We need a new science kit for next season: a wooden donkey that walks by air. It's for children of ten and up, who build it at home and then work it from a hand piece on a hose. No batteries, and they should be able to see what moves what. We're a toy and kit maker and plan on 20,000 a year. The full box has to come in at about 6 euros of parts and packing, so go easy on new tooling. We have our own wood shop with routers, saws and lasers, a few small moulding presses, and printing and packing. Outside we can get turned, stamped, cast, forged and bent metal, springs, rubber, extrusions, plating, and hobby or medical stock.

Standing up, hose aside, it should stay within 300 mm long, 110 mm wide and 240 mm high, and the whole kit under 150 g. It walks on tables and hard floors. One full working of the hand piece should carry it at least 30 mm forward, and it mustn't slide back again. Keep the hand travel under 50 mm and the effort under 10 N in normal walking. I'd like at least 250 mm of free hose behind it.

Children will lean on its rump, so take 30 N there. They'll also connect the hose at the wrong moment and pump as hard as the hand piece lets them; nothing may burst or shoot out. It has to pass EN 71-1. A screwdriver and scissors must be enough to build it, and I don't want glue in the box.

---

**What the walk asks for**

The hand piece gives a back-and-forth motion, and the donkey must turn it into at least 30 mm of forward travel. Three loads count: lifting the donkey's own weight in every cycle, 30 N on the rump, and the highest pressure that a wrongly connected hose can give.

**Legs that change the wheelbase**

An air cylinder could turn an axle through a rack and a one-way clutch, but the legs would then be ornament and the working parts hidden. Instead the hind legs swing on a hip. They stretch the wheelbase from 125 to 163 mm and close it again, with a ratchet on each axle. On the push the rear wheels hold and the front ones run ahead. On the pull the front ones hold and the rear ones catch up.

One ratchet would be cheaper. But with free front wheels the pull would draw the nose back, since these run more easily than wheels that must lift a pawl.

The usual swing of 24.5° turns each ratchet 144.6°, which is eight of its twenty teeth. On 36 mm wheels that is 8 × 18° × 18 mm radius = 45 mm a cycle. A lost tooth costs 5.7 mm. Twelve coarser teeth would catch only four a cycle, 38 mm, and one lost would leave 28 mm, under the target.

**Air both ways**

A squeeze bulb only pushes, so the legs would need a return spring that also lifts the rump. Two stock syringes on one tube push and pull without a valve. They cost far less than a cylinder of our own, and their clear barrels show the pistons.

The body syringe is a 10 mL one with a 15 mm bore (177 mm²). Between +15 and −15 kPa at the two ends of the swing, the hand must shift 10.4 mL. A second 10 mL syringe would need 59 mm of travel, over the limit. A 20 mL one with a 19.1 mm bore needs 36 mm. Its effort is 0.015 × 287 + 1.5 N of seal drag = 6 N.

The tube goes on with the legs spread and 7 mL in the hand syringe. The ends of the hand stroke then give +44 and −40 kPa, so push and pull are nearly equal.

**Torque at the hip**

The pull is the harder stroke, because it lifts the rump. The donkey weighs about 0.9 N, centred some 60 mm behind the front axle, and near full spread its body pitches 0.35° for each degree of hip. That needs at most 0.9 × 60 × 0.35 = 19 N mm, as the rear wheels stay down.

The plunger could push on a pin halfway down the leg. Its arm about the hip would be 25 mm, which at 15 kPa gives (2.65 − 1.5) × 25 = 29 N mm: little to spare, and one more rod. On the rear axle the shortest arm is 36 mm and the torque 42 N mm. At 35 kPa it is 170 N mm.

**Stops that spare the syringe**

Without stops, a hand on the rump would drive the plunger against the small bead in the barrel's mouth. With the legs spread, 30 N on the rump puts 21 N on the rear axle, 58 mm behind the hip: 1.2 N m. Two plywood sectors, one on the inner face of each haunch, take about 45 N each in windows of the body sides. Each bears on 8.5 × 1.9 mm, so 2.8 N/mm².

They allow 28° and end the spread 2 mm before the bead. We glue them on at the works, so no glue goes in the box.

If the tube is fitted to a full hand syringe, a push gives 140 kPa, or 34 N on each stop. That is less than the leaning hand; both at once make about 80 N, which needs a test.

These stops can't help while the body syringe is still loose, nor do they hold the hand plunger. At 140 kPa the first is driven out with 0.140 × 177 = 25 N, and the second starts back with 0.140 × 287 = 40 N if let go. With only the small beads in their way, both could shoot out. So a backstop sits behind each barrel's flange: a plywood plate whose slot passes the plunger's ribs but overlaps its head, by 1.8 mm on the body syringe and 1.35 mm on the hand one. Two cable ties strap it to the flange. At 40 N each side of the plate takes 20 N, 5.8 mm inside its tie, and levers on the flange 3.7 mm outside it. That puts 20 × (1 + 5.8 / 3.7) = 51 N on a tie made for 80. The works fit the backstops, so no syringe reaches a child without one.

**Flat wood, one wire, three moulds**

The kit has twenty-one different plywood parts. Cutting dies for all of them would eat the tooling money; a laser needs none and cuts the slots and teeth in the same pass. The sheet is 2.5 mm, or 2 mm for ratchets and clevis spacer. Slots give a tab 0.2 mm of play. Body sides, legs, head and rump plates, tail, ratchets and pawls are painted.

The body sides stand 45 mm apart on three cross plates. Head and middle plates are screwed; the rump plate is shut in by its tabs, and a wedge holds the tail in it.

All rods and axles are 2 mm drawn steel wire, nickel plated, in 2.3 mm holes. Under the leaning hand each rear wheel carries 10.7 N at 12.7 mm from the leg: 136 N mm, or 173 N/mm² in the axle, which drawn C45 bears, as it yields above 500.

Only rims, tyres and ratchet hubs are moulded. At 80,000 wheels a year their tools are worth paying for. Rims and hubs are polypropylene, and the tyres a soft TPE for grip on a table. Rims and hubs hold the axle by three crush ribs, each 0.4 × 4 mm. At 35 N/mm² and a friction of 0.25 they go on with 42 N and slip at 42 N mm. The tyres of the unloaded donkey slip at about 10. Polypropylene creeps, so the grip must be measured again after some months on the axle.

**Pawls without springs**

Each pawl hangs from a rod 31.3 mm above its axle, with its weight ahead of the rod, so it falls into the teeth. The nose meets the ratchet 31° above the axle. There the tooth's push passes 3.3 mm from the rod, on the side that draws the nose in.

Two cheeks straddle the ratchet with 0.25 mm on each side. The back cheek has a slot round the axle that ends the lift at 10°. A tooth needs 5°, and the shorter cheek would leave the teeth at 16°.

**Holding the syringe**

The barrel's shoulder pushes on a plywood cradle that rocks between the body sides. For the pull, two saddles hook through the cradle and two cable ties strap them to the barrel. At 10 N in each tie the grip is an estimated 17 N, against 0.040 × 177 = 7 N of suction, or about 12 N if the tube goes on with the legs gathered and the hand plunger pushed home.

A three-layer clevis on the rear axle catches the thumb disc. It has the middle of the axle, so the rear ratchet stands 12.5 mm to one side. ISO 7886-1 leaves disc, ribs, flange and outside diameter to the syringe maker, so our order names them.

**The tube**

It is silicone, 3 mm inside, 6 mm outside and 620 mm long. It leaves the chest, curls back through a 9 mm hole in the middle plate and passes over the rump. More than half its length remains free.

**Building and mending it**

The far body side lies down first and takes the cross plates, rods and far leg. Then come the two axles with their ratchets and pawls, and the syringe with cradle and clevis. The near side goes on next: it meets the front axle, the hip rod, the trunnion and the rump tab in turn, so a free hand can guide each. Near leg, wheels and tube follow. Push-on collars and screws come off again; the saddles' cable ties must be cut. Those of the backstops must stay on, since they keep the plungers in.

**Check against the brief**

- Advance: met by calculation, 45 mm, or 40 mm with a tooth lost. Eight teeth leave only 0.6° to spare, so a short stroke gives seven.
- No sliding back: missed by up to one tooth, 5.7 mm, until a pawl bites. Finer teeth would only shorten this, and a one-way roller clutch on each axle would cost more, so we ask the buyer: is one tooth acceptable?
- Hand: met by calculation, 6 N of the 10 and 36 mm of the 50 allowed. Air is springy, so the legs lag the hand.
- Size: met, 266 × 96 × 210 mm at the worst pose, within 300 × 110 × 240.
- Mass: 116 g estimated against 150, to be weighed.
- Free hose: met, about 360 mm where 250 are asked.
- 30 N on the rump: to be tested. The rump plate sees about 20 N/mm² beside the tail's slot.
- Wrong connection: the stops hold the body plunger in its barrel; to be tested at 140 kPa, and with the legs pressed together once the tube is on, where the pressure runs to about 220. Even that puts only 0.220 × 9.55 / 0.95 = 2.2 N/mm² in the hand barrel's wall, and polypropylene yields near 30, so it won't burst. Whether the tube stays whole and on its nozzles isn't shown, and belongs in the same test. The backstops keep both plungers in while the syringes are loose, by calculation for a steady push of 40 N. A plunger let go strikes harder than it pushes, so before release the works must test them with each plunger let go under full pressure.
- Building: no glue in the box, and screwdriver and scissors suffice. Whether a ten-year-old can press on wheels with 42 N is to be tested.
- EN 71-1: to be tested. Rod ends are chamfered and screws blunt.
- Cost: not costed. Parts, laser time and packing must be priced against the 6 euros before any mould is ordered. Stock syringes, collars and ties, laser-cut sheet and only three moulded shapes serve it. The backstops add two plates, four ties and their fitting to each kit.

The weakest points are the saddles' ties, which hold by friction and depend on how tightly the child draws them, and the 7 mL charge, which the child must set. Before release, the grip must be measured on ties that children have drawn. If it falls below the 12 N of suction, the saddles need a positive stop on the barrel. The same children must show that they can set the charge by the barrel's scale.

design.py (build123d, millimetres) builds the pieces and their assembly, and ends with product, the parts list, where each made piece names the folder of its shop programs. Its other words: bodies: what moves as one, the first standing still; joins: how the copies of a body hold; joints: a tree, each at 0 in the pose drawn; stops: copies that meet at the end of a range; loops: pins that close a linkage; followers: pushed along until they touch; rolls: how it runs on the floor; rocks: how it rocks; cables: drawn only; order: each copy with the way it comes from, and how far; show: about six seconds of the product at work; along: threaded on before the wire is fixed; in_place: wound, tied or threaded where it sits; yearly: how many are made in a year; spec: the ratings, loads, sizes and flows of such a product; drives: what moves each axis. Part 1 of 2:

FILE: design.py
"""Pneumatic walking donkey: a plywood kit whose hind legs are swung by a syringe, on two ratchet axles.

Pushing the hand syringe extends the one in the belly and spreads the legs: the rear ratchet holds and the front wheels
run ahead. Pulling it gathers the legs: the front ratchet holds and the rear wheels catch up.
"""
from math import acos, atan2, cos, degrees, hypot, pi, radians, sin, tan

from build123d import *


# ---- Plywood and its joints
PLY = 2.5
THIN_PLY = 2  # ratchets, so that they run free between the pawl's cheeks, and the clevis spacer
GAP = 45  # between the body sides
PLAY = 0.3  # between faces that move; the collars set it
FLOAT = 0.5  # at each side of the rear axle, and of each pawl, which follows its ratchet
SLOT_PLAY, SLOT_BOW = 0.2, 0.5  # round a tab, and the arch at each end of its slot
TAB_HEIGHT = 2.2  # under flush in a thin sheet too, so that screw heads and hind legs bear on the side
TAB_STAGGER = 0.4  # the trunnions are so much longer, so that a side meets them before the other tabs
FORK_TAB, PLAIN_TAB = 12, 7
PILOT, SCREW_HOLE = 1.8, 2.5  # what the tapping screws cut into, and their clearance in the top layer
SLIT_DEPTH = 7.5
LEAD_IN, TAB_LEAD_IN = 0.3, 0.6  # on rod ends, bores and pegs, and on the cross plates' tabs

# ---- Steel rods and what grips them
ROD_D, ROD_LENGTH, AXLE_LENGTH = 2, 65, 84
RUNNING_HOLE = 2.3
TIGHT = 0.1  # interference of collars, hubs, rims and ratchets: twice the 0.05 that a small moulded size strays
GRIP_BORE = ROD_D - TIGHT
# Hubs and rims grip by three ribs in a clear bore, which the axle crushes. At 35 N/mm2 and a friction of 0.25 each goes on with
# 42 N, strains its boss to a quarter of yield, and holds 42 N mm: the tyres slip at 10, and the ratchet's splines bear 50.
ENTRY_BORE, GRIP_RIBS, GRIP_RIB_WIDTH, GRIP_LENGTH = 2.1, 3, 0.4, 4
COLLAR_D, COLLAR_LENGTH, COLLAR_ROUND = 6.2, 4, 0.6
DRAFT = 1  # degrees, on the mouldings

# ---- Body side and hind leg: x forward and y up from the hip, legs gathered
FRONT_AXLE, REAR_AXLE = (94, -94), (-33, -94)
PAWL_DROP = 31.3  # from each pawl rod down to its axle
FRONT_LEAN, REAR_LEAN = 3, -3.5  # degrees by which the axle lies ahead of its pawl rod
SHOULDER, SHOULDER_HOLE = (82.5, -0.5), 7.6
HEAD_AT, HEAD_SLOPE, HEAD_WIDTH = (134, 37.5), 0, 20
MIDDLE_AT, MIDDLE_SLOPE, MIDDLE_WIDTH = (45, 16.5), 90, 22
RUMP_AT, RUMP_SLOPE, RUMP_WIDTH = (-8.5, 18.5), 45, 20
TUBE_HOLE = 9  # in the middle plate
CREST = [(103, 27.5), (106, 34.5), (115, 50), (120.5, 57.5), (128, 63.5)]
TALL_EAR = [(126.5, 70), (125.5, 79), (126.5, 92), (128, 94.5), (130.5, 92.5), (134.5, 83.5), (138, 75)]
SHORT_EAR = [(141.5, 80), (143.5, 83.5), (145.5, 84.5), (147.5, 81.5), (148.5, 73.5), (147.5, 64.5), (148.5, 60)]
MUZZLE = [(151, 57), (162, 49.5), (168.5, 43), (172.5, 35), (173.5, 26.5), (171.5, 17), (166, 9.5), (159, 5), (153, 3.5),
          (147, 5.5), (142, 9.5), (137.5, 15), (133.5, 18), (131, 17.5), (128.5, 14.5)]
CHEST = [(127.5, 9.5), (126, -0.5), (124.5, -9), (121.5, -17.5), (116, -24.5), (104.5, -37)]
FORELEG = [(102.5, -43.5), (100.5, -51.5), (98.5, -56.5), (96, -68.5), (95.5, -74.5), (96, -81.5), (97.5, -88), (100, -92),
           (103, -96.5), (102, -99.5), (96, -100), (90.5, -99.5), (88.5, -97), (87.5, -89.5), (86.5, -83), (87.5, -70),
           (87.5, -61), (86.5, -52), (86.5, -38), (86.5, -30), (85.5, -24.5)]
BELLY = [(65, -25.5), (36, -24.5), (11, -22.5), (-3, -18.5), (-12.5, -12.5), (-18.5, -5)]  # behind the haunch
BACK = [(-21.5, 5.5), (-20, 14.5), (-16, 21), (-9, 27), (0, 30.5), (12, 32), (27, 32.5), (57, 31), (85, 26.5), (105, 23.5)]
MANE_NOTCH = [(108, 28.5), (104, 26.5)]
HAUNCH = [(-33, -40.5), (-28, -37), (-23, -32), (-20, -25.5), (-19.5, -19.5), (-21, -12.5), (-22.5, -5), (-21.5, 3),
          (-18.5, 10), (-10.5, 16), (0, 18.5), (9, 17), (17, 11), (21, 2.5), (21.5, -3.5), (19.5, -11.5), (15, -17.5)]
SHANK = [(9.5, -22.5), (-8, -36.5), (-16, -45), (-21.5, -53.5), (-25, -61.5), (-26.5, -69.5), (-26.5, -83)]
HIND_HOOF = [(-25.5, -91), (-23.5, -97), (-25, -99.5), (-31, -100), (-36.5, -99.5), (-38.5, -97), (-38, -89.5)]
HOCK = [(-38.5, -82.5), (-37, -71.5), (-36, -62), (-35.5, -51), (-35, -44.5)]

# ---- Hip stops: a sector on the inner face of each haunch swings in a window of the body side, which the haunch covers
STOP_RADII, STOP_ARC, STOP_AT = (9, 17.5), 50, -15  # about the hip; the angle that it spans, and that of its middle
STOP_SEAT, SEAT_PLAY = 0.3, 0.1  # the engraved seat that the works glue it into: its depth, and the room all round

# ---- Tail: from the middle of the rump plate
TAIL_TOP = [(-6.5, 7), (-16.5, 7), (-27.5, 4.5), (-39.5, -2), (-50.5, -12), (-60, -24.5), (-68.5, -34), (-76.5, -43.5),
            (-81, -52), (-82.5, -60), (-82, -67)]
TAIL_UNDER = [(-76.5, -65), (-68.5, -58.5), (-60.5, -47), (-56, -37), (-53.5, -29), (-50.5, -20.5), (-43.5, -11.5),
              (-34.5, -5.5), (-24.5, -2.5), (-14.5, -1.5)]
TAIL_ROOT, TAIL_TAB_AT = 11, 1  # its shoulder on the rump plate, and the middle of that up the slope
TAIL_TIP_R = 1
TAIL_TAB, TUSK = 8, 8  # the tab's width, and how far it runs on inside the plate
WEDGE_DRAW = 0.5  # the wedge's slot starts so far within the plate
WEDGE_LENGTH, WEDGE_WIDTH, WEDGE_TAPER = 18, 3.8, 0.1  # 1 in 10 locks itself, and takes up the sheet's scatter

# ---- Cradle: a cross plate square to the syringe, which rocks on its tabs
TRUNNION = 6.8
CRADLE_WIDTH, CRADLE_ROUND, NOZZLE_HOLE = 29, 2, 5

# ---- Saddles: two Ts that hook through the cradle, over and under the barrel; x from the cradle's middle
SADDLE_HEAD, SADDLE_STEM, SADDLE_NECK = (5, 18), (23, 10), (3, 7)  # length and width of each
TIES_AT = (-9, -16)  # the piston stops 30 mm short of the saddles
TIE_WIDTH, TIE_THICKNESS, TIE_HEAD = 2.5, 1, (4.5, 3.5)

# ---- Clevis: x from the rear axle toward the syringe
CLEVIS_HALF = [(-11, 4), (-3, 5.5), (2.5, 12.5), (22, 11.5)]  # corners of its upper half
CLEVIS_ROUND = 3
CLEVIS_SCREWS = [(14, -8), (17.5, 8)]
DISC_AT, T_SLOT = 5, 2.2  # the slot for the thumb disc and the plunger's level rib
SPACER_SETBACK = 1  # from the edge of the outer plates

# ---- Ratchet, hub and pawl: the pawl from its rod, with the axle straight below
TEETH, RATCHET_R, TOOTH_DEPTH = 20, 15, 2.5
FLUTES, FLUTE_WIDTH, HUB_CORE, HUB_SEAT_D, HUB_D = 8, 1, 3.8, 5, 5.6
FRONT_RATCHET_Y, REAR_RATCHET_Y = -3, 12.5
NOSE_ANGLE = 31  # above the axle, where the load draws the nose into the teeth
NOSE_SLACK = 3  # degrees that the wheel has rolled on since the last click
PAWL_HEAD_R, PAWL_HEAD_ARC = 6, (55, -75)  # the round head, and the angles at which the neck leaves it
PAWL_CLEAR = 1.5  # over the teeth, below the nose
PAWL_BACK = [(17, -8), (22.5, -14.5), (26.5, -23.5), (28, -32), (28, -36.5)]
PAWL_HEEL = [(22.5, -40), (13, -42)]
PAWL_THROAT = [(10.5, -15.5), (8.5, -9.5)]
CHEEK_LIP = [(10, -15.5), (7.5, -21.5), (6.5, -30), (8, -38)]  # its lower half
TONGUE = [(9.5, -15), (8, -19), (4, -23), (-2, -25.5), (-7, -27), (-9.5, -31), (-7, -35), (-1, -36), (6, -38)]  # round the axle
TONGUE_SLOT = 3.2  # it clears the axle at both sides, whatever the play in legs and pawl
PAWL_SCREWS = [(17.5, -14.5), (22, -24)]
PEG_AT, PEG_SLOPE, PEG_WIDTH = (22, -34), 30, 4
PEG_WAIST = 5.6  # its width in the middle layer, by which the cheeks shut it in
PAWL_RANGE = (-1, 10)  # degrees of lift, from the root of a tooth to the slot's end: a tooth passes at 5, the near cheek leaves at 16

# ---- Wheel: z outward, from the rim's outer face
TRACK = 96  # over the rims
WHEEL_R, TYRE_WIDTH, CROWN_DROP, SHOULDER_R, SIDEWALL_R = 18, 15, 1.4, 2.5, 13
LUGS, GROOVE_WIDTH, GROOVE_DEPTH, GROOVE_SLANT = 18, 1.5, 0.7, 25
RING_GROOVE_AT, RING_GROOVE_WIDTH = 2.5, 1  # two of them part the shoulder blocks from the middle row
TYRE_WALL, BEAD_R = 2.3, 10.6  # the tyre is hollow, and its beads are stretched over the drum
LIP_R, LIP, DRUM_R, DRUM_LENGTH, DRUM_BORE_R = 12, 1, 11, 12.5, 9.7
SPOKES, SPOKE_WIDTH, SPOKE_DEPTH, SPOKE_GROOVE, SPOKE_PHASE = 6, (2.6, 3.6), 1.8, (1, 0.5), 30
DISH_EDGE, DISH_MIDDLE, NAVE_R = 2.2, 5.4, 3.5  # how deep the spokes lie at the drum and at the nave
CAP_R, CAP_HEIGHT, BOSS_R = 1.8, 1, 2.5

# ---- Syringes (ISO 7886-1), with Luer slip nozzles (ISO 80369-7: 4 mm at the tip, 6% taper, 7.5 mm long at least)
LUER_TIP, LUER_TAPER, NOZZLE_LENGTH, NOZZLE_BORE = 4, 0.06, 10, 2
NOZZLE_ROOT = LUER_TIP + LUER_TAPER * NOZZLE_LENGTH
BODY_SYRINGE = dict(bore=15, outside=17, length=83.5, flange=(32.5, 19), plunger=92, disc=17, rib=10, ml=10)
HAND_SYRINGE = dict(bore=19.1, outside=21, length=93, flange=(38, 21), plunger=102, disc=21, rib=15, ml=20)
BARREL_CONE, BARREL_WALL, BARREL_BEAD, FLANGE, DISC, RIB = 4.5, 1.2, 0.4, 1.5, 1.8, 1
TICK, TICK_ARCS = (0.1, 0.3), (30, 60)  # one for each mL: depth and width, and degrees round for a short and a long one
SEAL_LENGTH, SEAL_CONE, SEAL_GROOVE = 6.5, 3, 0.7
SEAL_LIPS = [(0, 2), (3.5, 4.5), (5.8, SEAL_LENGTH)]  # from and to, along the piston

# ---- Air tube: clear silicone, stretched by a third over 7.5 mm of each nozzle
TUBE_D = 6
TUBE_BORE, TUBE_LENGTH = 3, 620
# Points and directions over the floor: up out of the chest, down through the middle plate, over the rump, round behind the tail
TUBE_ROUTE = [((158, 0, 130), (0, 0, 1)), ((139, 0, 149), (-1, 0, 0)), ((119, 0, 138), (-1, 0, -1)), ((100, 0, 121), (-3, 0, -1)),
              ((74, 0, 123), (-4, 0, 1)), ((25, 0, 134), (-1, 0, 0)), ((-25, 2, 114), (-4, 0, -3)), ((-67, 7, 56), (-1, 0, -4)),
              ((-58, 12, 9), (3, 1, -2)), ((-28, 30, 3), (2, 3, 0)), ((2, 75, 3), (1, 1, 0)), ((48, 108, 3), (2, 1, 0)),
              ((98, 134, 6), (3, 2, 0))]

# ---- Tapping screws, with blunt ends as toys have them
SCREW_D, SCREW_LENGTH, SCREW_HEAD_D, SCREW_HEAD = 2.3, 7, 4.4, 1.9
SCREW_WASHER = 5.8  # the washer head of those in the flanks and the clevis

# ---- Pose and work
SPREAD = 23.5  # degrees that the hind legs stand back from gathered
HIP_RANGE = (0, 28)  # forward from there, between the window's ends: the plunger stays 1.9 mm short of the bead in the barrel
STRIDE = 24.5  # the usual swing, which moves each ratchet on by eight teeth; from stop to stop it is nine
HAND_AT, HAND_HEADING = (126, 170), 80
CHARGE = 7  # mL in the hand syringe when the tube is pushed on, legs spread: push and pull are then equally strong
AIR, WORKING_PRESSURE, RATED_PRESSURE = 0.101, 0.015, 0.035  # N/mm2; the rated one is 10 N on the hand plunger
LEANING = 30  # N, of a child's hand on the rump: 44 N on each hip stop, 0.5 N/mm2 in its glue
SEAL_DRAG = 1.5  # N, of the oiled piston


def polar(r, angle, centre=(0, 0)):
    return (centre[0] + r * cos(radians(angle)), centre[1] + r * sin(radians(angle)))


def turned(point, angle):
    return polar(hypot(*point), degrees(atan2(point[1], point[0])) + angle)


def area(diameter):
    return pi * diameter ** 2 / 4


def lean(height):
    """What the draft takes off over that height."""
    return height * tan(radians(DRAFT))


FRONT_ROD = polar(PAWL_DROP, 90 + FRONT_LEAN, FRONT_AXLE)
REAR_ROD = polar(PAWL_DROP, 90 + REAR_LEAN, REAR_AXLE)
SIDE_Y = (GAP + PLY) / 2
LEG_Y = SIDE_Y + PLY + PLAY
RIM_LENGTH = TRACK / 2 - (LEG_Y + PLY / 2 + FLOAT)  # its boss ends just clear of the hind leg
RIM_BORE_END = (TRACK - AXLE_LENGTH) / 2  # the axle stops on the floor of the bore
SADDLE_AT = (BODY_SYRINGE["outside"] + PLY) / 2  # from the syringe's axis
CLEVIS_Y = (THIN_PLY + PLY) / 2
CLEVIS_ROOM = 2 * CLEVIS_Y + PLY + 2 * PLAY  # on the rear axle, between a collar and the hub
HUB_SEAT, HUB_SLEEVE = THIN_PLY, REAR_RATCHET_Y - (THIN_PLY + CLEVIS_ROOM) / 2  # lengths on each side of the step
STOP_Y = LEG_Y - PLY + STOP_SEAT


# ---------------------------------------------------------------- plywood
def bowed_slot(length, width=PLY + SLOT_PLAY):
    """Its straight sides lie along x, and its ends are arched."""
    x, y = length / 2, width / 2
    with BuildSketch() as slot:
        with BuildLine():
            for way in (1, -1):
                Line((-way * x, -way * y), (way * x, -way * y))
                ThreePointArc((way * x, -way * y), (way * (x + SLOT_BOW), 0), (way * x, way * y))
        make_face()
    return slot.sketch


def stop_sector(start, end, room=0):
    """A band about the hip from one angle to the other, with so much room inside and outside the hip stop."""
    inner, outer = STOP_RADII[0] - room, STOP_RADII[1] + room
    with BuildSketch() as sector:
        with BuildLine():
            for r in (inner, outer):
                CenterArc((0, 0), r, start, end - start)
            for angle in (start, end):
                Line(polar(inner, angle), polar(outer, angle))
        make_face()
    return sector.sketch


def make_body_side():
    """Head, ears, trunk and foreleg in one plate."""
    fork_slot, plain_slot = bowed_slot(FORK_TAB + SLOT_PLAY), bowed_slot(PLAIN_TAB + SLOT_PLAY)
    spread, gathered = (STOP_AT - SPREAD + hip for hip in HIP_RANGE)
    window = stop_sector(spread - STOP_ARC / 2, gathered + STOP_ARC / 2, FLOAT)
    with BuildPart() as side:
        with BuildSketch():
            with BuildLine():
                Spline(*CREST)
                Spline(CREST[-1], *TALL_EAR)
                Spline(TALL_EAR[-1], *SHORT_EAR, *MUZZLE, *CHEST)
                Spline(CHEST[-1], *FORELEG)
                Spline(FORELEG[-1], *BELLY, *BACK)
                Polyline(BACK[-1], *MANE_NOTCH, CREST[0])
            make_face()
            with Locations((0, 0), FRONT_ROD, FRONT_AXLE):
                Circle(RUNNING_HOLE / 2, mode=Mode.SUBTRACT)
            with Locations(SHOULDER):
                Circle(SHOULDER_HOLE / 2, mode=Mode.SUBTRACT)
            with Locations(Location(HEAD_AT, HEAD_SLOPE), Location(MIDDLE_AT, MIDDLE_SLOPE)):
                add(fork_slot, mode=Mode.SUBTRACT)
            with Locations(Location(RUMP_AT, RUMP_SLOPE)):
                add(plain_slot, mode=Mode.SUBTRACT)
            add(window, mode=Mode.SUBTRACT)
        extrude(amount=PLY / 2, both=True)
    return side.part


def make_hind_leg():
    """The far one. Its inner face, with the seat for the hip stop, is +z."""
    reach = STOP_ARC / 2 + degrees(SEAT_PLAY / STOP_RADII[1])
    seat = Pos(0, 0, PLY / 2) * stop_sector(STOP_AT - reach, STOP_AT + reach, SEAT_PLAY)
    with BuildPart() as leg:
        with BuildSketch():
            with BuildLine():
                Spline(*HAUNCH, *SHANK, *HIND_HOOF, *HOCK, periodic=True)
            make_face()
            with Locations((0, 0), REAR_ROD, REAR_AXLE):
                Circle(RUNNING_HOLE / 2, mode=Mode.SUBTRACT)
        extrude(amount=PLY / 2, both=True)
        extrude(seat, amount=STOP_SEAT, dir=(0, 0, -1), mode=Mode.SUBTRACT)
    return leg.part


def make_near_hind_leg():
    far = make_hind_leg()
    with BuildPart() as leg:
        mirror(far, about=Plane.XZ)
    return leg.part


def make_hip_stop():
    """The two take what the air, or a hand on the rump, puts on the legs at either end of their swing."""
    sector = stop_sector(-STOP_ARC / 2, STOP_ARC / 2)
    with BuildPart() as stop:
        extrude(sector, amount=PLY / 2, both=True)
    return stop.part


def tabs(width, height=TAB_HEIGHT):
    """The strip along a cross plate whose ends stand in the body sides."""
    with BuildSketch() as strip:
        Rectangle(width, GAP + 2 * height)
        chamfer(strip.vertices(), TAB_LEAD_IN)
    return strip.sketch


def forked_plate(width, hole=0):
    """A cross plate with a slit tab at each end: a screw cuts into the slit, and its head holds the side."""
    strip = tabs(FORK_TAB)
    with BuildPart() as plate:
        with BuildSketch():
            Rectangle(width, GAP)
            add(strip)
            with GridLocations(0, GAP + 2 * TAB_HEIGHT, 1, 2):
                SlotOverall(2 * SLIT_DEPTH, PILOT, rotation=90, mode=Mode.SUBTRACT)
            if hole:
                Circle(hole / 2, mode=Mode.SUBTRACT)
        extrude(amount=PLY / 2, both=True)
    return plate.part


def make_head_plate():
    return forked_plate(HEAD_WIDTH)


def make_middle_plate():
    return forked_plate(MIDDLE_WIDTH, TUBE_HOLE)


def make_rump_plate():
    """Shut in between the body sides by its plain tabs."""
    strip = tabs(PLAIN_TAB)
    with BuildPart() as plate:
        with BuildSketch():
            Rectangle(RUMP_WIDTH, GAP)
            add(strip)
            with Locations((TAIL_TAB_AT, 0)):
                Rectangle(TAIL_TAB + SLOT_PLAY, PLY + SLOT_PLAY, mode=Mode.SUBTRACT)
        extrude(amount=PLY / 2, both=True)
    return plate.part


def make_tail():
    """Its tab passes through the rump plate, and a wedge inside draws its shoulder tight."""
    upper, lower = (turned((TAIL_TAB_AT + way * TAIL_ROOT / 2, PLY / 2), RUMP_SLOPE) for way in (1, -1))
    inner_face = Location(turned((TAIL_TAB_AT, -PLY / 2), RUMP_SLOPE), RUMP_SLOPE)
    hanging = (Align.CENTER, Align.MAX)
    with BuildPart() as tail:
        with BuildSketch() as outline:
            with BuildLine():
                Spline(upper, *TAIL_TOP)
                Spline(TAIL_TOP[-1], *TAIL_UNDER, lower)
                Line(lower, upper)
            make_face()
            fillet(outline.vertices().sort_by(Axis.Y)[0], TAIL_TIP_R)
            with Locations(inner_face * Pos(0, PLY)):
                Rectangle(TAIL_TAB, PLY + TUSK, align=hanging)  # its tab
            chamfer(outline.vertices().sort_by(Axis((0, 0, 0), polar(1, RUMP_SLOPE - 90)))[-2:], LEAD_IN)
            with Locations(inner_face * Pos(0, WEDGE_DRAW)):
                Rectangle(PLY + SLOT_PLAY, WEDGE_DRAW + WEDGE_WIDTH, align=hanging, mode=Mode.SUBTRACT)
        extrude(amount=PLY / 2, both=True)
    return tail.part


def make_tail_wedge():
    """Its straight edge, x = 0, bears on the rump plate; its sloping edge bites the end of the tail's slot."""
    half, bite = WEDGE_LENGTH / 2, WEDGE_WIDTH + TIGHT / 2
    with BuildPart() as wedge:
        with BuildSketch() as outline:
            Polygon((0, -half), (bite - WEDGE_TAPER * (half + PLY / 2), -half), (bite + WEDGE_TAPER * (half - PLY / 2), half), (0, half),
                    align=None)
            chamfer(outline.vertices(), LEAD_IN)
        extrude(amount=PLY / 2, both=True)
    return wedge.part


def make_cradle():
    """Caught between the barrel's shoulder, which pushes on it, and the saddles' heads, which pull."""
    strip = tabs(TRUNNION, TAB_HEIGHT + TAB_STAGGER)
    with BuildPart() as cradle:
        with BuildSketch():
            RectangleRounded(CRADLE_WIDTH, GAP - 2 * PLAY, CRADLE_ROUND)
            add(strip)
            Circle(NOZZLE_HOLE / 2, mode=Mode.SUBTRACT)  # clears the Luer nozzle
            with GridLocations(2 * SADDLE_AT, 0, 2, 1):
                Rectangle(PLY + SLOT_PLAY, SADDLE_STEM[1] + SLOT_PLAY, mode=Mode.SUBTRACT)
        extrude(amount=PLY / 2, both=True)
    return cradle.part


def make_saddle():
    """Two cable ties lie in the necks and squeeze both saddles onto the barrel. Drawn finger-tight, to 10 N, they grip with 17 N
    against 7 N of suction at most; the tube's end, pushed up to the cradle, backs them."""
    with BuildPart() as saddle:
        with BuildSketch() as outline:
            with Locations((PLY / 2, 0)):
                RectangleRounded(*SADDLE_HEAD, CRADLE_ROUND / 2, align=(Align.MIN, Align.CENTER))
                Rectangle(*SADDLE_STEM, align=(Align.MAX, Align.CENTER))
            chamfer(outline.vertices().group_by(Axis.X)[0], LEAD_IN)
            with Locations(*[(x, 0) for x in TIES_AT]):
                with GridLocations(0, SADDLE_NECK[1] + SADDLE_STEM[1], 1, 2):
                    Rectangle(SADDLE_NECK[0], SADDLE_STEM[1], mode=Mode.SUBTRACT)
        extrude(amount=PLY / 2, both=True)
    return saddle.part


def tie_at(flange):
    """From the syringe's axis to a backstop's tie, so far out that its strap lies flush with the flange's sides."""
    length, width = flange
    return (length - width) / 2 + (TIE_THICKNESS * (width - TIE_THICKNESS)) ** 0.5 + (TIE_WIDTH + SLOT_PLAY) / 2


def backstop(flange, rib, **_):
    """Slid over the plunger's ribs from one side and tied behind the flange, it keeps the plunger's head in the barrel."""
    slot = rib + 2 * FLOAT
    with BuildPart() as plate:
        with BuildSketch():
            RectangleRounded(flange[1], flange[0], CRADLE_ROUND)
            Circle(slot / 2, mode=Mode.SUBTRACT)
            Rectangle(flange[1], slot, align=(Align.MAX, Align.CENTER), mode=Mode.SUBTRACT)
            with GridLocations(flange[1], 2 * tie_at(flange), 2, 2):
                Rectangle(2 * TIE_THICKNESS, SADDLE_NECK[0], mode=Mode.SUBTRACT)
        extrude(amount=PLY / 2, both=True)
    return plate.part


def make_body_backstop():
    return backstop(**BODY_SYRINGE)


def make_hand_backstop():
    return backstop(**HAND_SYRINGE)


def clevis_layer(thickness, screw_hole, throat=T_SLOT, setback=0):
    """The three layers turn on the rear axle and catch the thumb disc in their T-slots."""
    disc_slot = bowed_slot(BODY_SYRINGE["disc"] + PLAY, T_SLOT)
    with BuildPart() as plate:
        with BuildSketch() as outline:
            Polygon(*[(x, -y) for x, y in CLEVIS_HALF], *CLEVIS_HALF[::-1], align=None)
            fillet(outline.vertices(), CLEVIS_ROUND)
            if setback:
                offset(amount=-setback)
            Circle(RUNNING_HOLE / 2, mode=Mode.SUBTRACT)
            with Locations((DISC_AT, 0)):
                add(disc_slot, rotation=90, mode=Mode.SUBTRACT)
                Rectangle(CLEVIS_HALF[-1][0], throat, align=(Align.MIN, Align.CENTER), mode=Mode.SUBTRACT)
            with Locations(*CLEVIS_SCREWS):
                Circle(screw_hole / 2, mode=Mode.SUBTRACT)
        extrude(amount=thickness / 2, both=True)
    return plate.part


def make_clevis_plate():
    return clevis_layer(PLY, SCREW_HOLE)


def make_clevis_spacer():
    """It straddles the plunger's upright rib, so that the screws clamp through solid wood."""
    return clevis_layer(THIN_PLY, PILOT, BODY_SYRINGE["rib"] + PLAY, SPACER_SETBACK)


def make_clevis_back_plate():
    return clevis_layer(PLY, PILOT)


def fluted(diameter, less=0):
    """The section of the ratchet hub, or of its hole, which is `less` smaller."""
    with BuildSketch() as section:
        with PolarLocations(0, FLUTES):
            Rectangle(diameter, FLUTE_WIDTH - less, align=(Align.MIN, Align.CENTER))
        Circle((diameter - less) / 2, mode=Mode.INTERSECT)
        Circle((HUB_CORE - less) / 2)
    return section.sketch


def make_ratchet():
    """Radial faces that look anticlockwise: it runs clockwise under the pawl and locks the other way."""
    corners = [polar(r, k * 360 / TEETH) for k in range(TEETH) for r in (RATCHET_R, RATCHET_R - TOOTH_DEPTH)]
    hole = fluted(HUB_SEAT_D, TIGHT)
    with BuildPart() as ratchet:
        with BuildSketch():
            Polygon(*corners, align=None)
            add(hole, mode=Mode.SUBTRACT)
        extrude(amount=THIN_PLY / 2, both=True)
    return ratchet.part


def pawl_fastenings(screw_hole, peg_width):
    """The two screw holes and the peg's slot of one layer."""
    slot = bowed_slot(peg_width + SLOT_PLAY)
    with BuildSketch() as holes:
        with Locations(*PAWL_SCREWS):
            Circle(screw_hole / 2)
        with Locations(Location(PEG_AT, PEG_SLOPE)):
            add(slot)
    return holes.sketch


def make_pawl():
    """All its weight hangs ahead of the rod, so it falls back into the teeth without a spring."""
    axle, clear = (0, -PAWL_DROP), RATCHET_R + PAWL_CLEAR
    pitch, slack, root = 2 * pi / TEETH, radians(NOSE_SLACK), RATCHET_R - TOOTH_DEPTH
    nose_r = root * RATCHET_R * sin(pitch) / (root * sin(slack) + RATCHET_R * sin(pitch - slack))  # on the back of a tooth
    top, under = (polar(PAWL_HEAD_R, angle) for angle in PAWL_HEAD_ARC)
    relief = [polar(clear, way * NOSE_ANGLE, axle) for way in (-1, 0, 1)]
    holes = pawl_fastenings(PILOT, PEG_WAIST)
    with BuildPart() as pawl:
        with BuildSketch():
            with BuildLine():
                ThreePointArc(under, (-PAWL_HEAD_R, 0), top)
                Line(top, PAWL_BACK[0])
                Spline(*PAWL_BACK)
                ThreePointArc(PAWL_BACK[-1], *PAWL_HEEL)
                Line(PAWL_HEEL[-1], relief[0])
                ThreePointArc(*relief)
                Polyline(relief[-1], polar(nose_r, NOSE_ANGLE, axle), PAWL_THROAT[0])  # the nose
                ThreePointArc(*PAWL_THROAT, under)
            make_face()
            Circle(RUNNING_HOLE / 2, mode=Mode.SUBTRACT)
            add(holes, mode=Mode.SUBTRACT)
        extrude(amount=PLY / 2, both=True)
    return pawl.part


def cheek_plate(screw_hole, lip):
    """One on each side of the pawl: they reach over the teeth and keep the nose in line with them."""
    holes = pawl_fastenings(screw_hole, PEG_WIDTH)
    with BuildPart() as cheek:
        with BuildSketch():
            with BuildLine():
                Line(PAWL_THROAT[-1], PAWL_BACK[0])
                Spline(*PAWL_BACK)
                ThreePointArc(PAWL_BACK[-1], *PAWL_HEEL)
                Spline(PAWL_THROAT[-1], *lip, PAWL_HEEL[-1])
            make_face()
            add(holes, mode=Mode.SUBTRACT)
        extrude(amount=PLY / 2, both=True)
    return cheek.part


def make_pawl_cheek():
    return cheek_plate(SCREW_HOLE, CHEEK_LIP)


def make_pawl_back_cheek():
    """Its tongue reaches round the axle. The slot's end stops the lift while both cheeks still lie over the teeth, so the pawl
    falls back in however the toy was held. A collar behind the tongue keeps the pawl upright and the ratchet on its hub."""
    plate = cheek_plate(PILOT, TONGUE)
    fall, lift = PAWL_RANGE
    spare = degrees((TONGUE_SLOT - ROD_D) / 2 / PAWL_DROP)  # the axle runs so far into each round end
    with BuildPart() as cheek:
        add(plate)
        with BuildSketch():
            with BuildLine(mode=Mode.PRIVATE) as way:
                CenterArc((0, 0), PAWL_DROP, spare - lift - 90, lift - fall - spare)
            SlotArc(way.edge(), TONGUE_SLOT)
        extrude(amount=PLY / 2, both=True, mode=Mode.SUBTRACT)
    return cheek.part


def make_pawl_peg():
    with BuildPart() as peg:
        with BuildSketch() as outline:
            Rectangle(PEG_WIDTH, 3 * PLY)
            chamfer(outline.vertices(), LEAD_IN)
            Rectangle(PEG_WAIST, PLY - PLAY)
        extrude(amount=PLY / 2, both=True)
    return peg.part


# ---------------------------------------------------------------- steel
def cut_wire(length):
    with BuildPart() as rod:
        Cylinder(ROD_D / 2, length)
        chamfer(rod.edges().filter_by(GeomType.CIRCLE), LEAD_IN)
    return rod.part


def make_rod():
    return cut_wire(ROD_LENGTH)


def make_axle():
    return cut_wire(AXLE_LENGTH)


# ---------------------------------------------------------------- mouldings
def between_ribs():
    """What is cleared out of a tight bore, so that only its ribs touch the axle."""
    with BuildSketch() as gaps:
        Circle(ENTRY_BORE / 2)
        with PolarLocations(0, GRIP_RIBS):
            Rectangle(ENTRY_BORE, GRIP_RIB_WIDTH, align=(Align.MIN, Align.CENTER), mode=Mode.SUBTRACT)
        Circle(GRIP_BORE / 2)
    return gaps.sketch


def make_ratchet_hub():
    """The ratchet is pressed on the short end, up to the step at z = 0: the flutes drive it, and the pawl's tongue keeps it on."""
    sleeve, seat, bore = fluted(HUB_D), fluted(HUB_SEAT_D), GRIP_BORE / 2
    grip_start = HUB_SEAT - LEAD_IN
    grip_end, gaps = grip_start - GRIP_LENGTH, Pos(0, 0, HUB_SEAT) * between_ribs()
    with BuildPart() as hub:
        extrude(sleeve, amount=HUB_SLEEVE, dir=(0, 0, -1), taper=0.6 * DRAFT)
        extrude(seat, amount=HUB_SEAT)
        with BuildSketch(Plane.XZ) as section:  # the bore, and lead-ins for the axle and the ratchet
            Polygon((ENTRY_BORE / 2 + 0.6 * lean(HUB_SLEEVE + grip_end), -HUB_SLEEVE), (HUB_D, -HUB_SLEEVE), (HUB_D, grip_start),
                    (HUB_SEAT_D / 2 + LEAD_IN, HUB_SEAT - 2 * LEAD_IN), (HUB_SEAT_D / 2 - LEAD_IN, HUB_SEAT), (bore, HUB_SEAT),
                    (bore, grip_end), (ENTRY_BORE / 2, grip_end - LEAD_IN), align=None)
            chamfer(section.vertices().group_by(Axis.Y)[-1].sort_by(Axis.X)[0], LEAD_IN)
        revolve(axis=Axis.Z, mode=Mode.INTERSECT)
        extrude(gaps, amount=HUB_SEAT + HUB_SLEEVE, dir=(0, 0, -1), mode=Mode.SUBTRACT)
    return hub.part


def dish_line(under=0):
    """The dished face of the spokes, from the nave out into the drum's wall, or a line so far under it."""
    return [(NAVE_R, -DISH_MIDDLE - under), ((DRUM_R + DRUM_BORE_R) / 2, -DISH_EDGE - under)]


def make_rim():
    (nave, edge), (nave_under, edge_under) = dish_line(), dish_line(SPOKE_DEPTH)
    narrow, wide = (width / 2 for width in SPOKE_WIDTH)
    grip_end, gaps = -RIM_BORE_END - GRIP_LENGTH, Pos(0, 0, -RIM_BORE_END) * between_ribs()
    with BuildPart() as rim:
        with BuildSketch(Plane.XZ):  # the dish
            Polygon((GRIP_BORE, nave[1]), (GRIP_BORE, nave_under[1]), nave_under, edge_under, edge, nave, align=None)
        revolve(axis=Axis.Z)
        with BuildSketch():  # the spokes are left standing in it
            with PolarLocations(0, SPOKES):
                Polygon((0, -narrow), (DRUM_R, -wide), (DRUM_R, wide), (0, narrow), align=None)
            Circle(NAVE_R - LEAD_IN)
        extrude(amount=-DRUM_LENGTH, mode=Mode.INTERSECT)
        for k in range(SPOKES):  # a groove along each spoke leaves twin ribs
            with BuildSketch(Plane.XZ.rotated((0, 0, k * 360 / SPOKES))):
                Polygon(*dish_line(SPOKE_GROOVE[1]), (edge[0], 0), (NAVE_R, 0), align=None)
            extrude(amount=SPOKE_GROOVE[0] / 2, both=True, mode=Mode.SUBTRACT)
        with BuildSketch(Plane.XZ) as drum:  # drum and lip
            Polygon((DRUM_R - LIP / 2, 0), (DRUM_BORE_R, edge_under[1]),
                    (DRUM_BORE_R + lean(DRUM_LENGTH + edge_under[1]), -DRUM_LENGTH), (DRUM_R - lean(DRUM_LENGTH - LIP), -DRUM_LENGTH),
                    (DRUM_R, -LIP), (LIP_R, -LIP), (LIP_R, 0), align=None)
            fillet(drum.vertices().group_by(Axis.Y)[-1], LIP / 2)
            chamfer(drum.vertices().group_by(Axis.Y)[0].sort_by(Axis.X)[-1], LEAD_IN)
        revolve(axis=Axis.Z)
        with BuildSketch(Plane.XZ) as boss:  # cap, and the boss with its blind bore: straight, so that its mouth steadies the wheel
            Polygon((0, nave[1] + CAP_HEIGHT), (0, -RIM_BORE_END), (GRIP_BORE / 2, -RIM_BORE_END), (GRIP_BORE / 2, grip_end),
                    (ENTRY_BORE / 2, grip_end - LEAD_IN), (ENTRY_BORE / 2, -RIM_LENGTH),
                    (BOSS_R - lean(RIM_LENGTH + nave_under[1]), -RIM_LENGTH), (BOSS_R, nave_under[1]), (BOSS_R, nave[1]), (CAP_R, nave[1]),
                    (CAP_R, nave[1] + CAP_HEIGHT), align=None)
            chamfer(boss.vertices().group_by(Axis.Y)[0].sort_by(Axis.X)[0], LEAD_IN)
            fillet(boss.vertices().group_by(Axis.Y)[-1].sort_by(Axis.X)[-1], 0.8 * CAP_HEIGHT)
        revolve(axis=Axis.Z)
        extrude(gaps, amount=RIM_LENGTH - RIM_BORE_END, dir=(0, 0, -1), mode=Mode.SUBTRACT)
    return rim.part


def tyre_section(inset=0):
    """The tyre's outline from the beads outward, or one so far inside it. Its mid-plane is z = 0."""
    half, crown = TYRE_WIDTH / 2 - inset, WHEEL_R - inset
    outer_bead, inner_bead = half - LIP, TYRE_WIDTH - DRUM_LENGTH - half
    with BuildSketch(Plane.XZ) as section:
        with BuildLine():
            ThreePointArc((crown - CROWN_DROP, -half), (crown, 0), (crown - CROWN_DROP, half))
            Polyline((crown - CROWN_DROP, half), (SIDEWALL_R, half), (LIP_R, outer_bead), (BEAD_R, outer_bead),
                     (BEAD_R, inner_bead), (SIDEWALL_R, -half), (crown - CROWN_DROP, -half))
        make_face()
        fillet(section.vertices().group_by(Axis.X)[-1], SHOULDER_R - inset)
    return section.sketch


def tread_groove():
    """One slanted groove, from just past the middle of the crown out over the shoulder."""
    floor, reach = WHEEL_R - GROOVE_DEPTH, TYRE_WIDTH / 2 / cos(radians(GROOVE_SLANT)) + GROOVE_WIDTH / 2
    start, end = (floor, -GROOVE_WIDTH / 2), (floor - 2 * CROWN_DROP, reach)
    with BuildPart() as groove:
        with BuildSketch(Plane.XZ.rotated((GROOVE_SLANT, 0, 0))):
            with BuildLine():
                TangentArc(start, end, tangent=(0, 1))
                Polyline(end, (WHEEL_R + 1, end[1]), (WHEEL_R + 1, start[1]), start)
            make_face()
        extrude(amount=GROOVE_WIDTH / 2, both=True)
    return groove.part


def make_tyre():
    outside, hollow, groove = tyre_section(), tyre_section(TYRE_WALL), tread_groove()
    with BuildPart() as tyre:
        revolve(outside, axis=Axis.Z)
        revolve(hollow, axis=Axis.Z, mode=Mode.SUBTRACT)
        for cutter, stagger in ((groove, 90 / LUGS), (groove.mirror(Plane.XY), -90 / LUGS)):  # staggered chevrons
            with PolarLocations(0, LUGS, start_angle=stagger):
                add(cutter, mode=Mode.SUBTRACT)
        with BuildSketch(Plane.XZ):
            with Locations((WHEEL_R, RING_GROOVE_AT), (WHEEL_R, -RING_GROOVE_AT)):
                Rectangle(2 * GROOVE_DEPTH, RING_GROOVE_WIDTH)
        revolve(axis=Axis.Z, mode=Mode.SUBTRACT)
    return tyre.part


# ---------------------------------------------------------------- bought
BARREL_FLOOR = SEAL_CONE - BARREL_CONE - BARREL_WALL  # where the tip of the piston ends its way


def axle_collar():
    """The soft stock sleeve that hobby kits push onto 2 mm rods."""
    with BuildPart() as collar:
        with BuildSketch(Plane.XZ) as section:
            Polygon((GRIP_BORE / 2, 0), (COLLAR_D / 2, 0), (COLLAR_D / 2 - lean(COLLAR_LENGTH), COLLAR_LENGTH),
                    (GRIP_BORE / 2, COLLAR_LENGTH), align=None)
            chamfer(section.vertices().group_by(Axis.X)[0], LEAD_IN)
            fillet(section.vertices().group_by(Axis.Y)[-1].sort_by(Axis.X)[-1], COLLAR_ROUND)
        revolve(axis=Axis.Z)
    return collar.part


def syringe_barrel(bore, outside, length, flange, ml, **_):
    """The nozzle points along +z from the shoulder at z = 0. The bead in the mouth is small: the backstop keeps the plunger in."""
    boss = NOZZLE_ROOT / 2 + BARREL_WALL
    with BuildPart() as barrel:
        with BuildSketch(Plane.XY.offset(-length)):
            SlotOverall(*flange, rotation=90)
            Circle(bore / 2, mode=Mode.SUBTRACT)
        extrude(amount=FLANGE)
        with BuildSketch(Plane.XZ):
            Polygon((bore / 2, -length), (outside / 2, -length), (outside / 2, -BARREL_CONE), (boss, -FLANGE), (boss, 0),
                    (NOZZLE_ROOT / 2, 0), (LUER_TIP / 2, NOZZLE_LENGTH), (NOZZLE_BORE / 2, NOZZLE_LENGTH),
                    (NOZZLE_BORE / 2, BARREL_FLOOR), (bore / 2, BARREL_FLOOR - SEAL_CONE), (bore / 2, FLANGE - length),
                    (bore / 2 - BARREL_BEAD, FLANGE - length), align=None)
        revolve(axis=Axis.Z)
        for every, arc in zip((1, 5), TICK_ARCS):  # the scale, read at the piston's front lip
            with BuildSketch(Plane.XZ.rotated((0, 0, 45))):
                with Locations(*[(outside / 2, BARREL_FLOOR - SEAL_CONE - 1000 * k / area(bore)) for k in range(0, ml + 1, every)]):
                    Rectangle(2 * TICK[0], TICK[1])
            revolve(axis=Axis.Z, revolution_arc=arc, mode=Mode.SUBTRACT)
    return barrel.part


def syringe_plunger(bore, plunger, disc, rib, **_):
    """From the outer face of the thumb disc along +z: disc, crossed ribs, and the head that carries the piston."""
    head = plunger - SEAL_CONE - SEAL_LENGTH
    up = (Align.CENTER, Align.CENTER, Align.MIN)
    with BuildPart() as stem:
        Cylinder(disc / 2, DISC, align=up)
        with PolarLocations(0, 2, angular_range=180):
            Box(rib, RIB, head, align=up)
        with Locations((0, 0, head - RIB)):
            Cylinder((bore - BARREL_BEAD) / 2, RIB, align=up)
            Cylinder(bore / 4, SEAL_LENGTH - RIB, align=up)
    return stem.part


def syringe_piston(bore, plunger, **_):
    """The oiled rubber cap with its three sealing lips, in the plunger's coordinates."""
    head, r = plunger - SEAL_CONE - SEAL_LENGTH, bore / 2
    socket = head + SEAL_LENGTH - 2 * RIB
    with BuildPart() as piston:
        with BuildSketch(Plane.XZ):
            Polygon((r / 2, head), (r - SEAL_GROOVE, head), (r - SEAL_GROOVE, head + SEAL_LENGTH), (0, plunger), (0, socket),
                    (r / 2, socket), align=None)
            for start, end in SEAL_LIPS:
                with Locations((r, head + start)):
                    Rectangle(2 * SEAL_GROOVE, end - start, align=(Align.MAX, Align.MIN))
        revolve(axis=Axis.Z)
    return piston.part


def cable_tie():
    """Drawn tight round the barrel and the necks of both saddles, which lie along x, and snipped off at its head."""
    r, top, half = BODY_SYRINGE["outside"] / 2, SADDLE_AT + PLY / 2, SADDLE_NECK[1] / 2
    leaves = degrees(atan2(half, top) + acos(r / hypot(top, half)))  # where the strap leaves the barrel
    with BuildSketch() as loop:
        Circle(r)
        with PolarLocations(0, 2):
            Polygon((0, 0), polar(r, -leaves), (top, -half), (top, half), polar(r, leaves), align=None)
    with BuildPart() as tie:
        with BuildSketch():
            offset(loop.sketch, TIE_THICKNESS)
            add(loop.sketch, mode=Mode.SUBTRACT)
        extrude(amount=TIE_WIDTH / 2, both=True)
        with Locations((top, 0, 0)):
            Box(TIE_HEAD[1], TIE_HEAD[0], TIE_HEAD[0], align=(Align.MIN, Align.CENTER, Align.CENTER))
    return tie.part


def backstop_tie(flange, **_):
    """Drawn tight round flange and backstop, which meet at z = 0. Its head lies behind the backstop, away from the fingers."""
    with BuildPart() as tie:
        with BuildSketch(Plane.XZ):
            with Locations((0, (FLANGE - PLY) / 2)):
                Rectangle(flange[1], FLANGE + PLY + 2 * TIE_THICKNESS)
                Rectangle(flange[1] - 2 * TIE_THICKNESS, FLANGE + PLY, mode=Mode.SUBTRACT)
        extrude(amount=TIE_WIDTH / 2, both=True)
        with Locations((0, 0, -PLY)):
            Box(TIE_HEAD[0], TIE_HEAD[0], TIE_HEAD[1], align=(Align.CENTER, Align.CENTER, Align.MAX))
    return tie.part


def tapping_screw(washer=0):
    """Cross-recessed pan head on z = 0, shank toward -z."""
    with BuildPart() as screw:
        with BuildSketch(Plane.XZ) as section:
            Polygon((0, -SCREW_LENGTH), (SCREW_D / 2, -SCREW_LENGTH), (SCREW_D / 2, 0), (SCREW_HEAD_D / 2, 0),
                    (SCREW_HEAD_D / 2, SCREW_HEAD), (0, SCREW_HEAD), align=None)
            chamfer(section.vertices().group_by(Axis.Y)[0].sort_by(Axis.X)[-1], LEAD_IN)
            fillet(section.vertices().group_by(Axis.Y)[-1].sort_by(Axis.X)[-1], SCREW_HEAD / 2)
            if washer:
                Rectangle(washer / 2, SCREW_HEAD / 4, align=Align.MIN)
        revolve(axis=Axis.Z)
        with BuildSketch(Plane.XY.offset(SCREW_HEAD)):
            with PolarLocations(0, 2, angular_range=180):
                Rectangle(SCREW_D, SCREW_D / 4)
        extrude(amount=-SCREW_HEAD / 2, mode=Mode.SUBTRACT)
    return screw.part


# ---------------------------------------------------------------- the linkage, seen from the near side
def linkage(hip):
    """With the legs swung forward by `hip`: the wheelbase, the body's nose-up pitch, and the way from rear axle to trunnions."""
    x, y = turned(REAR_AXLE, hip - SPREAD)
    base = (FRONT_AXLE[0] - x, FRONT_AXLE[1] - y)
    return hypot(*base), -degrees(atan2(base[1], base[0])), (SHOULDER[0] - x, SHOULDER[1] - y)


WHEELBASE, PITCH, RAM = linkage(0)
SPREAD_AXLE = turned(REAR_AXLE, -SPREAD)
BODY = Pos(0, WHEEL_R) * Rot(0, 0, PITCH) * Pos(-SPREAD_AXLE[0], -SPREAD_AXLE[1])
LEGS = BODY * Rot(0, 0, -SPREAD)
CLEVIS = BODY * Location(SPREAD_AXLE, degrees(atan2(RAM[1], RAM[0])))
CRADLE = CLEVIS * Pos(hypot(*RAM), 0)
HEAD, MIDDLE, RUMP = BODY * Location(HEAD_AT, HEAD_SLOPE), BODY * Location(MIDDLE_AT, MIDDLE_SLOPE), BODY * Location(RUMP_AT, RUMP_SLOPE)
FRONT_PAWL, REAR_PAWL = BODY * Location(FRONT_ROD, FRONT_LEAN), LEGS * Location(REAR_ROD, REAR_LEAN)
FRONT_HUB, REAR_HUB = (pawl * Location((0, -PAWL_DROP), NOSE_ANGLE - NOSE_SLACK) for pawl in (FRONT_PAWL, REAR_PAWL))
NEAR, FAR = SIDES = (-1, 1)


# ---------------------------------------------------------------- the air drive
BODY_AREA, HAND_AREA = area(BODY_SYRINGE["bore"]), area(HAND_SYRINGE["bore"])  # 177 and 287 mm2
LEVER = abs(SHOULDER[0] * RAM[1] - SHOULDER[1] * RAM[0]) / hypot(*RAM)  # about the hip: 36 mm spread, 53 after a stride
HAND_TRAVEL = HAND_SYRINGE["length"] - FLANGE + BARREL_FLOOR - SEAL_CONE - SEAL_LENGTH - RIB  # from floor to bead


def air_room(hip):
    """mm3 in the body syringe and the tube."""
    chamber = hypot(*linkage(hip)[2]) - PLY / 2 + BARREL_FLOOR - (DISC_AT - DISC / 2 + BODY_SYRINGE["plunger"])
    return BODY_AREA * chamber + area(TUBE_BORE) * TUBE_LENGTH


def pressure(hip, drawn, charge=1000 * CHARGE):
    """N/mm2 over the room's, with the hand plunger drawn so far from its floor."""
    return AIR * (air_room(0) + charge) / (air_room(hip) + HAND_AREA * drawn) - AIR


def drawn_for(hip, wanted):
    """Where the hand plunger stands to give that pressure."""
    return (AIR * (air_room(0) + 1000 * CHARGE) / (AIR + wanted) - air_room(hip)) / HAND_AREA


def hip_torque(given):
    """N m at the shortest lever, less the piston's drag. Lifting the rump takes 0.02."""
    return round((given * BODY_AREA - SEAL_DRAG) * LEVER / 1000, 2)


HAND_OUT = drawn_for(0, WORKING_PRESSURE)  # 14 mm, at the end of a usual push
HAND_STROKE = drawn_for(STRIDE, -WORKING_PRESSURE) - HAND_OUT  # 36 mm
# Legs spread, where the hip is weakest, the plunger gives 44 kPa pushed home and -40 drawn right out: the lesser is the peak
PEAK_PRESSURE = min(pressure(0, 0), -pressure(0, HAND_TRAVEL))
# With the tube fitted to a full hand syringe a push gives 140 kPa: 34 N on each hip stop, and the plunger stays in its barrel
MOST_PRESSURE = pressure(0, 0, HAND_AREA * HAND_TRAVEL)


# ---------------------------------------------------------------- placing
def stand(place, y=0, facing=NEAR):
    """A place in the side view, stood up at y with the piece's z toward the near or the far side."""
    return Pos(0, y, 0) * Rot(90, 0, 0) * place * Rot(0 if facing == NEAR else 180, 0, 0)


def across(place, y=0):
    """For a cross plate, whose length runs from side to side."""
    return stand(place, y) * Rot(90, 0, 0)


def flanking(place, y, thickness):
    """Two collars, near one first, against the faces of what is so thick at y."""
    return [stand(place, y + way * thickness / 2, way) for way in SIDES]


def point(place, y=0):
    return list(stand(place, y).position)


def heading(place):
    return list(stand(place).x_axis.direction)

BODY_BARREL = stand(CRADLE * Pos(-PLY / 2, 0)) * Rot(0, 90, 0)
BODY_PLUNGER = stand(CLEVIS * Pos(DISC_AT - DISC / 2, 0)) * Rot(0, 90, 0)
HAND_BARREL = Pos(*HAND_AT, HAND_SYRINGE["outside"] / 2) * Rot(0, 0, HAND_HEADING) * Rot(0, -90, 0)
BODY_MOUTH, HAND_MOUTH = BODY_BARREL * Pos(0, 0, -BODY_SYRINGE["length"]), HAND_BARREL * Pos(0, 0, -HAND_SYRINGE["length"])
HAND_PLUNGER = HAND_BARREL * Pos(0, 0, BARREL_FLOOR - HAND_SYRINGE["plunger"] - HAND_OUT)
PAWLS = ((FRONT_PAWL, FRONT_RATCHET_Y), (REAR_PAWL, REAR_RATCHET_Y))
RATCHETS = ((FRONT_HUB, FRONT_RATCHET_Y), (REAR_HUB, REAR_RATCHET_Y))
WHEELS = [stand(Location((x, WHEEL_R), SPOKE_PHASE), way * TRACK / 2, way) for x in (WHEELBASE, 0) for way in SIDES]

if __name__ == "__main__":
    side, stop, rod, axle, collar = make_body_side(), make_hip_stop(), make_rod(), make_axle(), axle_collar()
    pawl, cheek, back_cheek, peg = make_pawl(), make_pawl_cheek(), make_pawl_back_cheek(), make_pawl_peg()
    ratchet, hub, rim, tyre, saddle = make_ratchet(), make_ratchet_hub(), make_rim(), make_tyre(), make_saddle()
    washer_screw, pan_screw, tie = tapping_screw(SCREW_WASHER), tapping_screw(), cable_tie()
    body_tie, hand_tie = backstop_tie(**BODY_SYRINGE), backstop_tie(**HAND_SYRINGE)
    assembly = Compound(children=[
        *[stand(BODY, way * SIDE_Y) * side for way in SIDES],  # Body side
        across(HEAD) * make_head_plate(),  # Head plate-1
        across(MIDDLE) * make_middle_plate(),  # Middle plate-1
        across(RUMP) * make_rump_plate(),  # Rump plate-1
        stand(BODY * Pos(*RUMP_AT)) * make_tail(),  # Tail-1
        across(RUMP * Location((TAIL_TAB_AT, -PLY / 2), -90)) * make_tail_wedge(),  # Tail wedge-1
        *[stand(at, way * (GAP / 2 + PLY), way) * washer_screw for way in SIDES for at in (HEAD, MIDDLE)],  # Flank screw
        stand(LEGS, -LEG_Y, FAR) * make_near_hind_leg(),  # Near hind leg-1
        stand(LEGS, LEG_Y) * make_hind_leg(),  # Hind leg-1
        *[stand(LEGS * Rot(0, 0, STOP_AT), way * STOP_Y) * stop for way in SIDES],  # Hip stop
        *[stand(at) * rod for at in (LEGS, FRONT_PAWL, REAR_PAWL)],  # Rod
        *[stand(at) * axle for at in (FRONT_HUB, REAR_HUB)],  # Axle
        *[at * collar for at in flanking(LEGS, 0, 2 * LEG_Y + PLY)],  # Collar
        *[at * collar for way in SIDES for at in flanking(FRONT_PAWL, way * SIDE_Y, PLY)],  # Collar
        *[at * collar for way in SIDES for at in flanking(REAR_PAWL, way * LEG_Y, PLY)],  # Collar
        *[at * collar for place, y in PAWLS for at in flanking(place, y, PLY + 2 * FLOAT)],  # Collar
        *[stand(FRONT_HUB, way * (GAP / 2 - PLAY), -way) * collar for way in SIDES],  # Collar
        *[stand(at, y + 1.5 * PLY + FLOAT, FAR) * collar for at, y in RATCHETS],  # Collar
        stand(REAR_HUB, -CLEVIS_ROOM / 2) * collar,  # Collar-19
        *[stand(at, y) * pawl for at, y in PAWLS],  # Pawl
        *[stand(at, y - PLY) * cheek for at, y in PAWLS],  # Pawl cheek
        *[stand(at, y + PLY) * back_cheek for at, y in PAWLS],  # Pawl back cheek
        *[across(at * Location(PEG_AT, PEG_SLOPE), y) * peg for at, y in PAWLS],  # Pawl peg
        *[stand(at * Pos(*hole), y - 1.5 * PLY) * pan_screw for at, y in PAWLS for hole in PAWL_SCREWS],  # Layer screw
        *[stand(at, y) * ratchet for at, y in RATCHETS],  # Ratchet
        *[stand(at, y - THIN_PLY / 2, FAR) * hub for at, y in RATCHETS],  # Ratchet hub
        *[at * rim for at in WHEELS],  # Rim
        *[at * Pos(0, 0, -TYRE_WIDTH / 2) * tyre for at in WHEELS],  # Tyre
        across(CRADLE * Rot(0, 0, 90)) * make_cradle(),  # Cradle-1
        *[across(CRADLE * Pos(0, y)) * saddle for y in (SADDLE_AT, -SADDLE_AT)],  # Saddle
        *[across(CRADLE * Location((x, 0), 90)) * tie for x in TIES_AT],  # Cable tie
        stand(CLEVIS, -CLEVIS_Y) * make_clevis_plate(),  # Clevis plate-1
        stand(CLEVIS) * make_clevis_spacer(),  # Clevis spacer-1
        stand(CLEVIS, CLEVIS_Y) * make_clevis_back_plate(),  # Clevis back plate-1
        *[stand(CLEVIS * Pos(*hole), -CLEVIS_Y - PLY / 2) * washer_screw for hole in CLEVIS_SCREWS],  # Clevis screw
        BODY_BARREL * syringe_barrel(**BODY_SYRINGE),  # Body barrel-1
        BODY_PLUNGER * syringe_plunger(**BODY_SYRINGE),  # Body plunger-1
        BODY_PLUNGER * syringe_piston(**BODY_SYRINGE),  # Body piston-1
        HAND_BARREL * syringe_barrel(**HAND_SYRINGE),  # Hand barrel-1
        HAND_PLUNGER * syringe_plunger(**HAND_SYRINGE),  # Hand plunger-1
        HAND_PLUNGER * syringe_piston(**HAND_SYRINGE),  # Hand piston-1
        BODY_MOUTH * Pos(0, 0, -PLY / 2) * make_body_backstop(),  # Body backstop-1
        HAND_MOUTH * Pos(0, 0, -PLY / 2) * make_hand_backstop(),  # Hand backstop-1
        *[BODY_MOUTH * Pos(0, way * tie_at(BODY_SYRINGE["flange"]), 0) * body_tie for way in SIDES],  # Body backstop tie
        *[HAND_MOUTH * Pos(0, way * tie_at(HAND_SYRINGE["flange"]), 0) * hand_tie for way in SIDES],  # Hand backstop tie
    ])


# ---------------------------------------------------------------- the product
def stride(count, parts=3):
    """One pull and one push. The body pitches on its front tyres, and each axle turns only while the other is locked."""
    def turn(hip):
        return degrees((WHEELBASE - linkage(hip)[0]) / WHEEL_R) + hip

    full, moves = turn(STRIDE), []
    for k in (*range(1, parts + 1), *range(parts - 1, -1, -1)):
        hip, pulling = STRIDE * k / parts, len(moves) < parts
        rear, front = (turn(hip), 0) if pulling else (full, full - turn(hip))
        moves.append({"move": {"hand": HAND_STROKE * k / parts, "hip": hip, "rock": PITCH - linkage(hip)[1], "rear axle": count * full + rear,
                               "roll": radians(count * full + front) * WHEEL_R}, "seconds": 1 / parts, "steady": True})
    return moves


def copies(name, *numbers):
    return [f"{name}-{n}" for n in numbers]


def plywood(folder, finish="plywood"):
    return {"folder": folder, "material": "plywood", "finish": finish}


def screw(kind):
    return {"bought": f"{kind} {SCREW_D}x{SCREW_LENGTH}, blunt end", "material": "steel", "finish": "zinc steel", "grams": 0.35,
            "threads": [{"male": True, "d": SCREW_D, "pitch": -0.8, "from": [0, 0, 0], "to": [0, 0, -SCREW_LENGTH]}]}


def put(side, travel, *names):
    return {"put": list(names), "from": [0, side, 0], "travel": travel}


def leg_group(leg, n):
    return {"group": f"leg {n}", "steps": [{"put": [leg]}, put(-SIDES[n - 1], 10, f"Hip stop-{n}")]}


def axle_group(n, pivot, *collars):
    """The pawl's layers are pegged and screwed, and slid over the ratchet. The axle goes through the hub and the tongue's slot."""
    return {"group": f"axle {n}", "steps": [
        {"put": [f"Ratchet hub-{n}"]}, put(FAR, 10, f"Ratchet-{n}"),
        {"group": f"pawl {n}", "steps": [{"put": [f"Pawl back cheek-{n}"]}, put(NEAR, 15, f"Pawl peg-{n}"), put(NEAR, 10, f"Pawl-{n}"),
                                         put(NEAR, 10, f"Pawl cheek-{n}"), put(NEAR, 15, *copies("Layer screw", 2 * n - 1, 2 * n))]},
        {"put": [f"@pawl {n}"], "from": heading(pivot * Rot(0, 0, NOSE_ANGLE)), "travel": 40},
        put(NEAR, 70, f"Axle-{n}"), *collars]}


GREY, BROWN, MILKY = "#c1d1dd paint", "#9a5546 paint", "#f1eee8 plastic"
# The standard leaves the outer sizes to the maker, so the order names those that cradle, clevis and backstops are cut for
SMALL_SYRINGE = ("syringe {ml} mL, centred Luer slip, ISO 7886-1, barrel {outside} x {length} with a {flange[0]} x {flange[1]} mm flange, "
                 "plunger {plunger} long with {rib} mm ribs and a {disc} mm thumb disc, as air cylinder").format(**BODY_SYRINGE)
LARGE_SYRINGE = ("syringe {ml} mL, Luer slip, ISO 7886-1, barrel {outside} x {length} with a {flange[0]} x {flange[1]} mm flange, "
                 "plunger {plunger} long with {rib} mm ribs, as hand pump").format(**HAND_SYRINGE)
FORWARD, BACKWARD = [0, 1, 0], [0, -1, 0]  # the ways that a wheel turns
COLLARS_ON = {"Rod-1": copies("Collar", 1, 2),  # hip
              "Rod-2": copies("Collar", 3, 4, 5, 6, 11, 12),  # front pawl rod: two at each leg, two at the pawl
              "Rod-3": copies("Collar", 7, 8, 9, 10, 13, 14),  # rear pawl rod, likewise
              "Axle-1": copies("Collar", 15, 16, 17),  # inside the forelegs, and behind the pawl's tongue
              "Axle-2": copies("Collar", 18, 19)}  # behind the pawl's tongue, and beside the clevis
HAND_PULL = list(-HAND_BARREL.z_axis.direction)
PITCHES = [PITCH - linkage(hip)[1] for hip in range(HIP_RANGE[0], HIP_RANGE[1] + 1)]

product = {
    "name": "Pneumatic wooden donkey kit",
    "yearly": 20000,
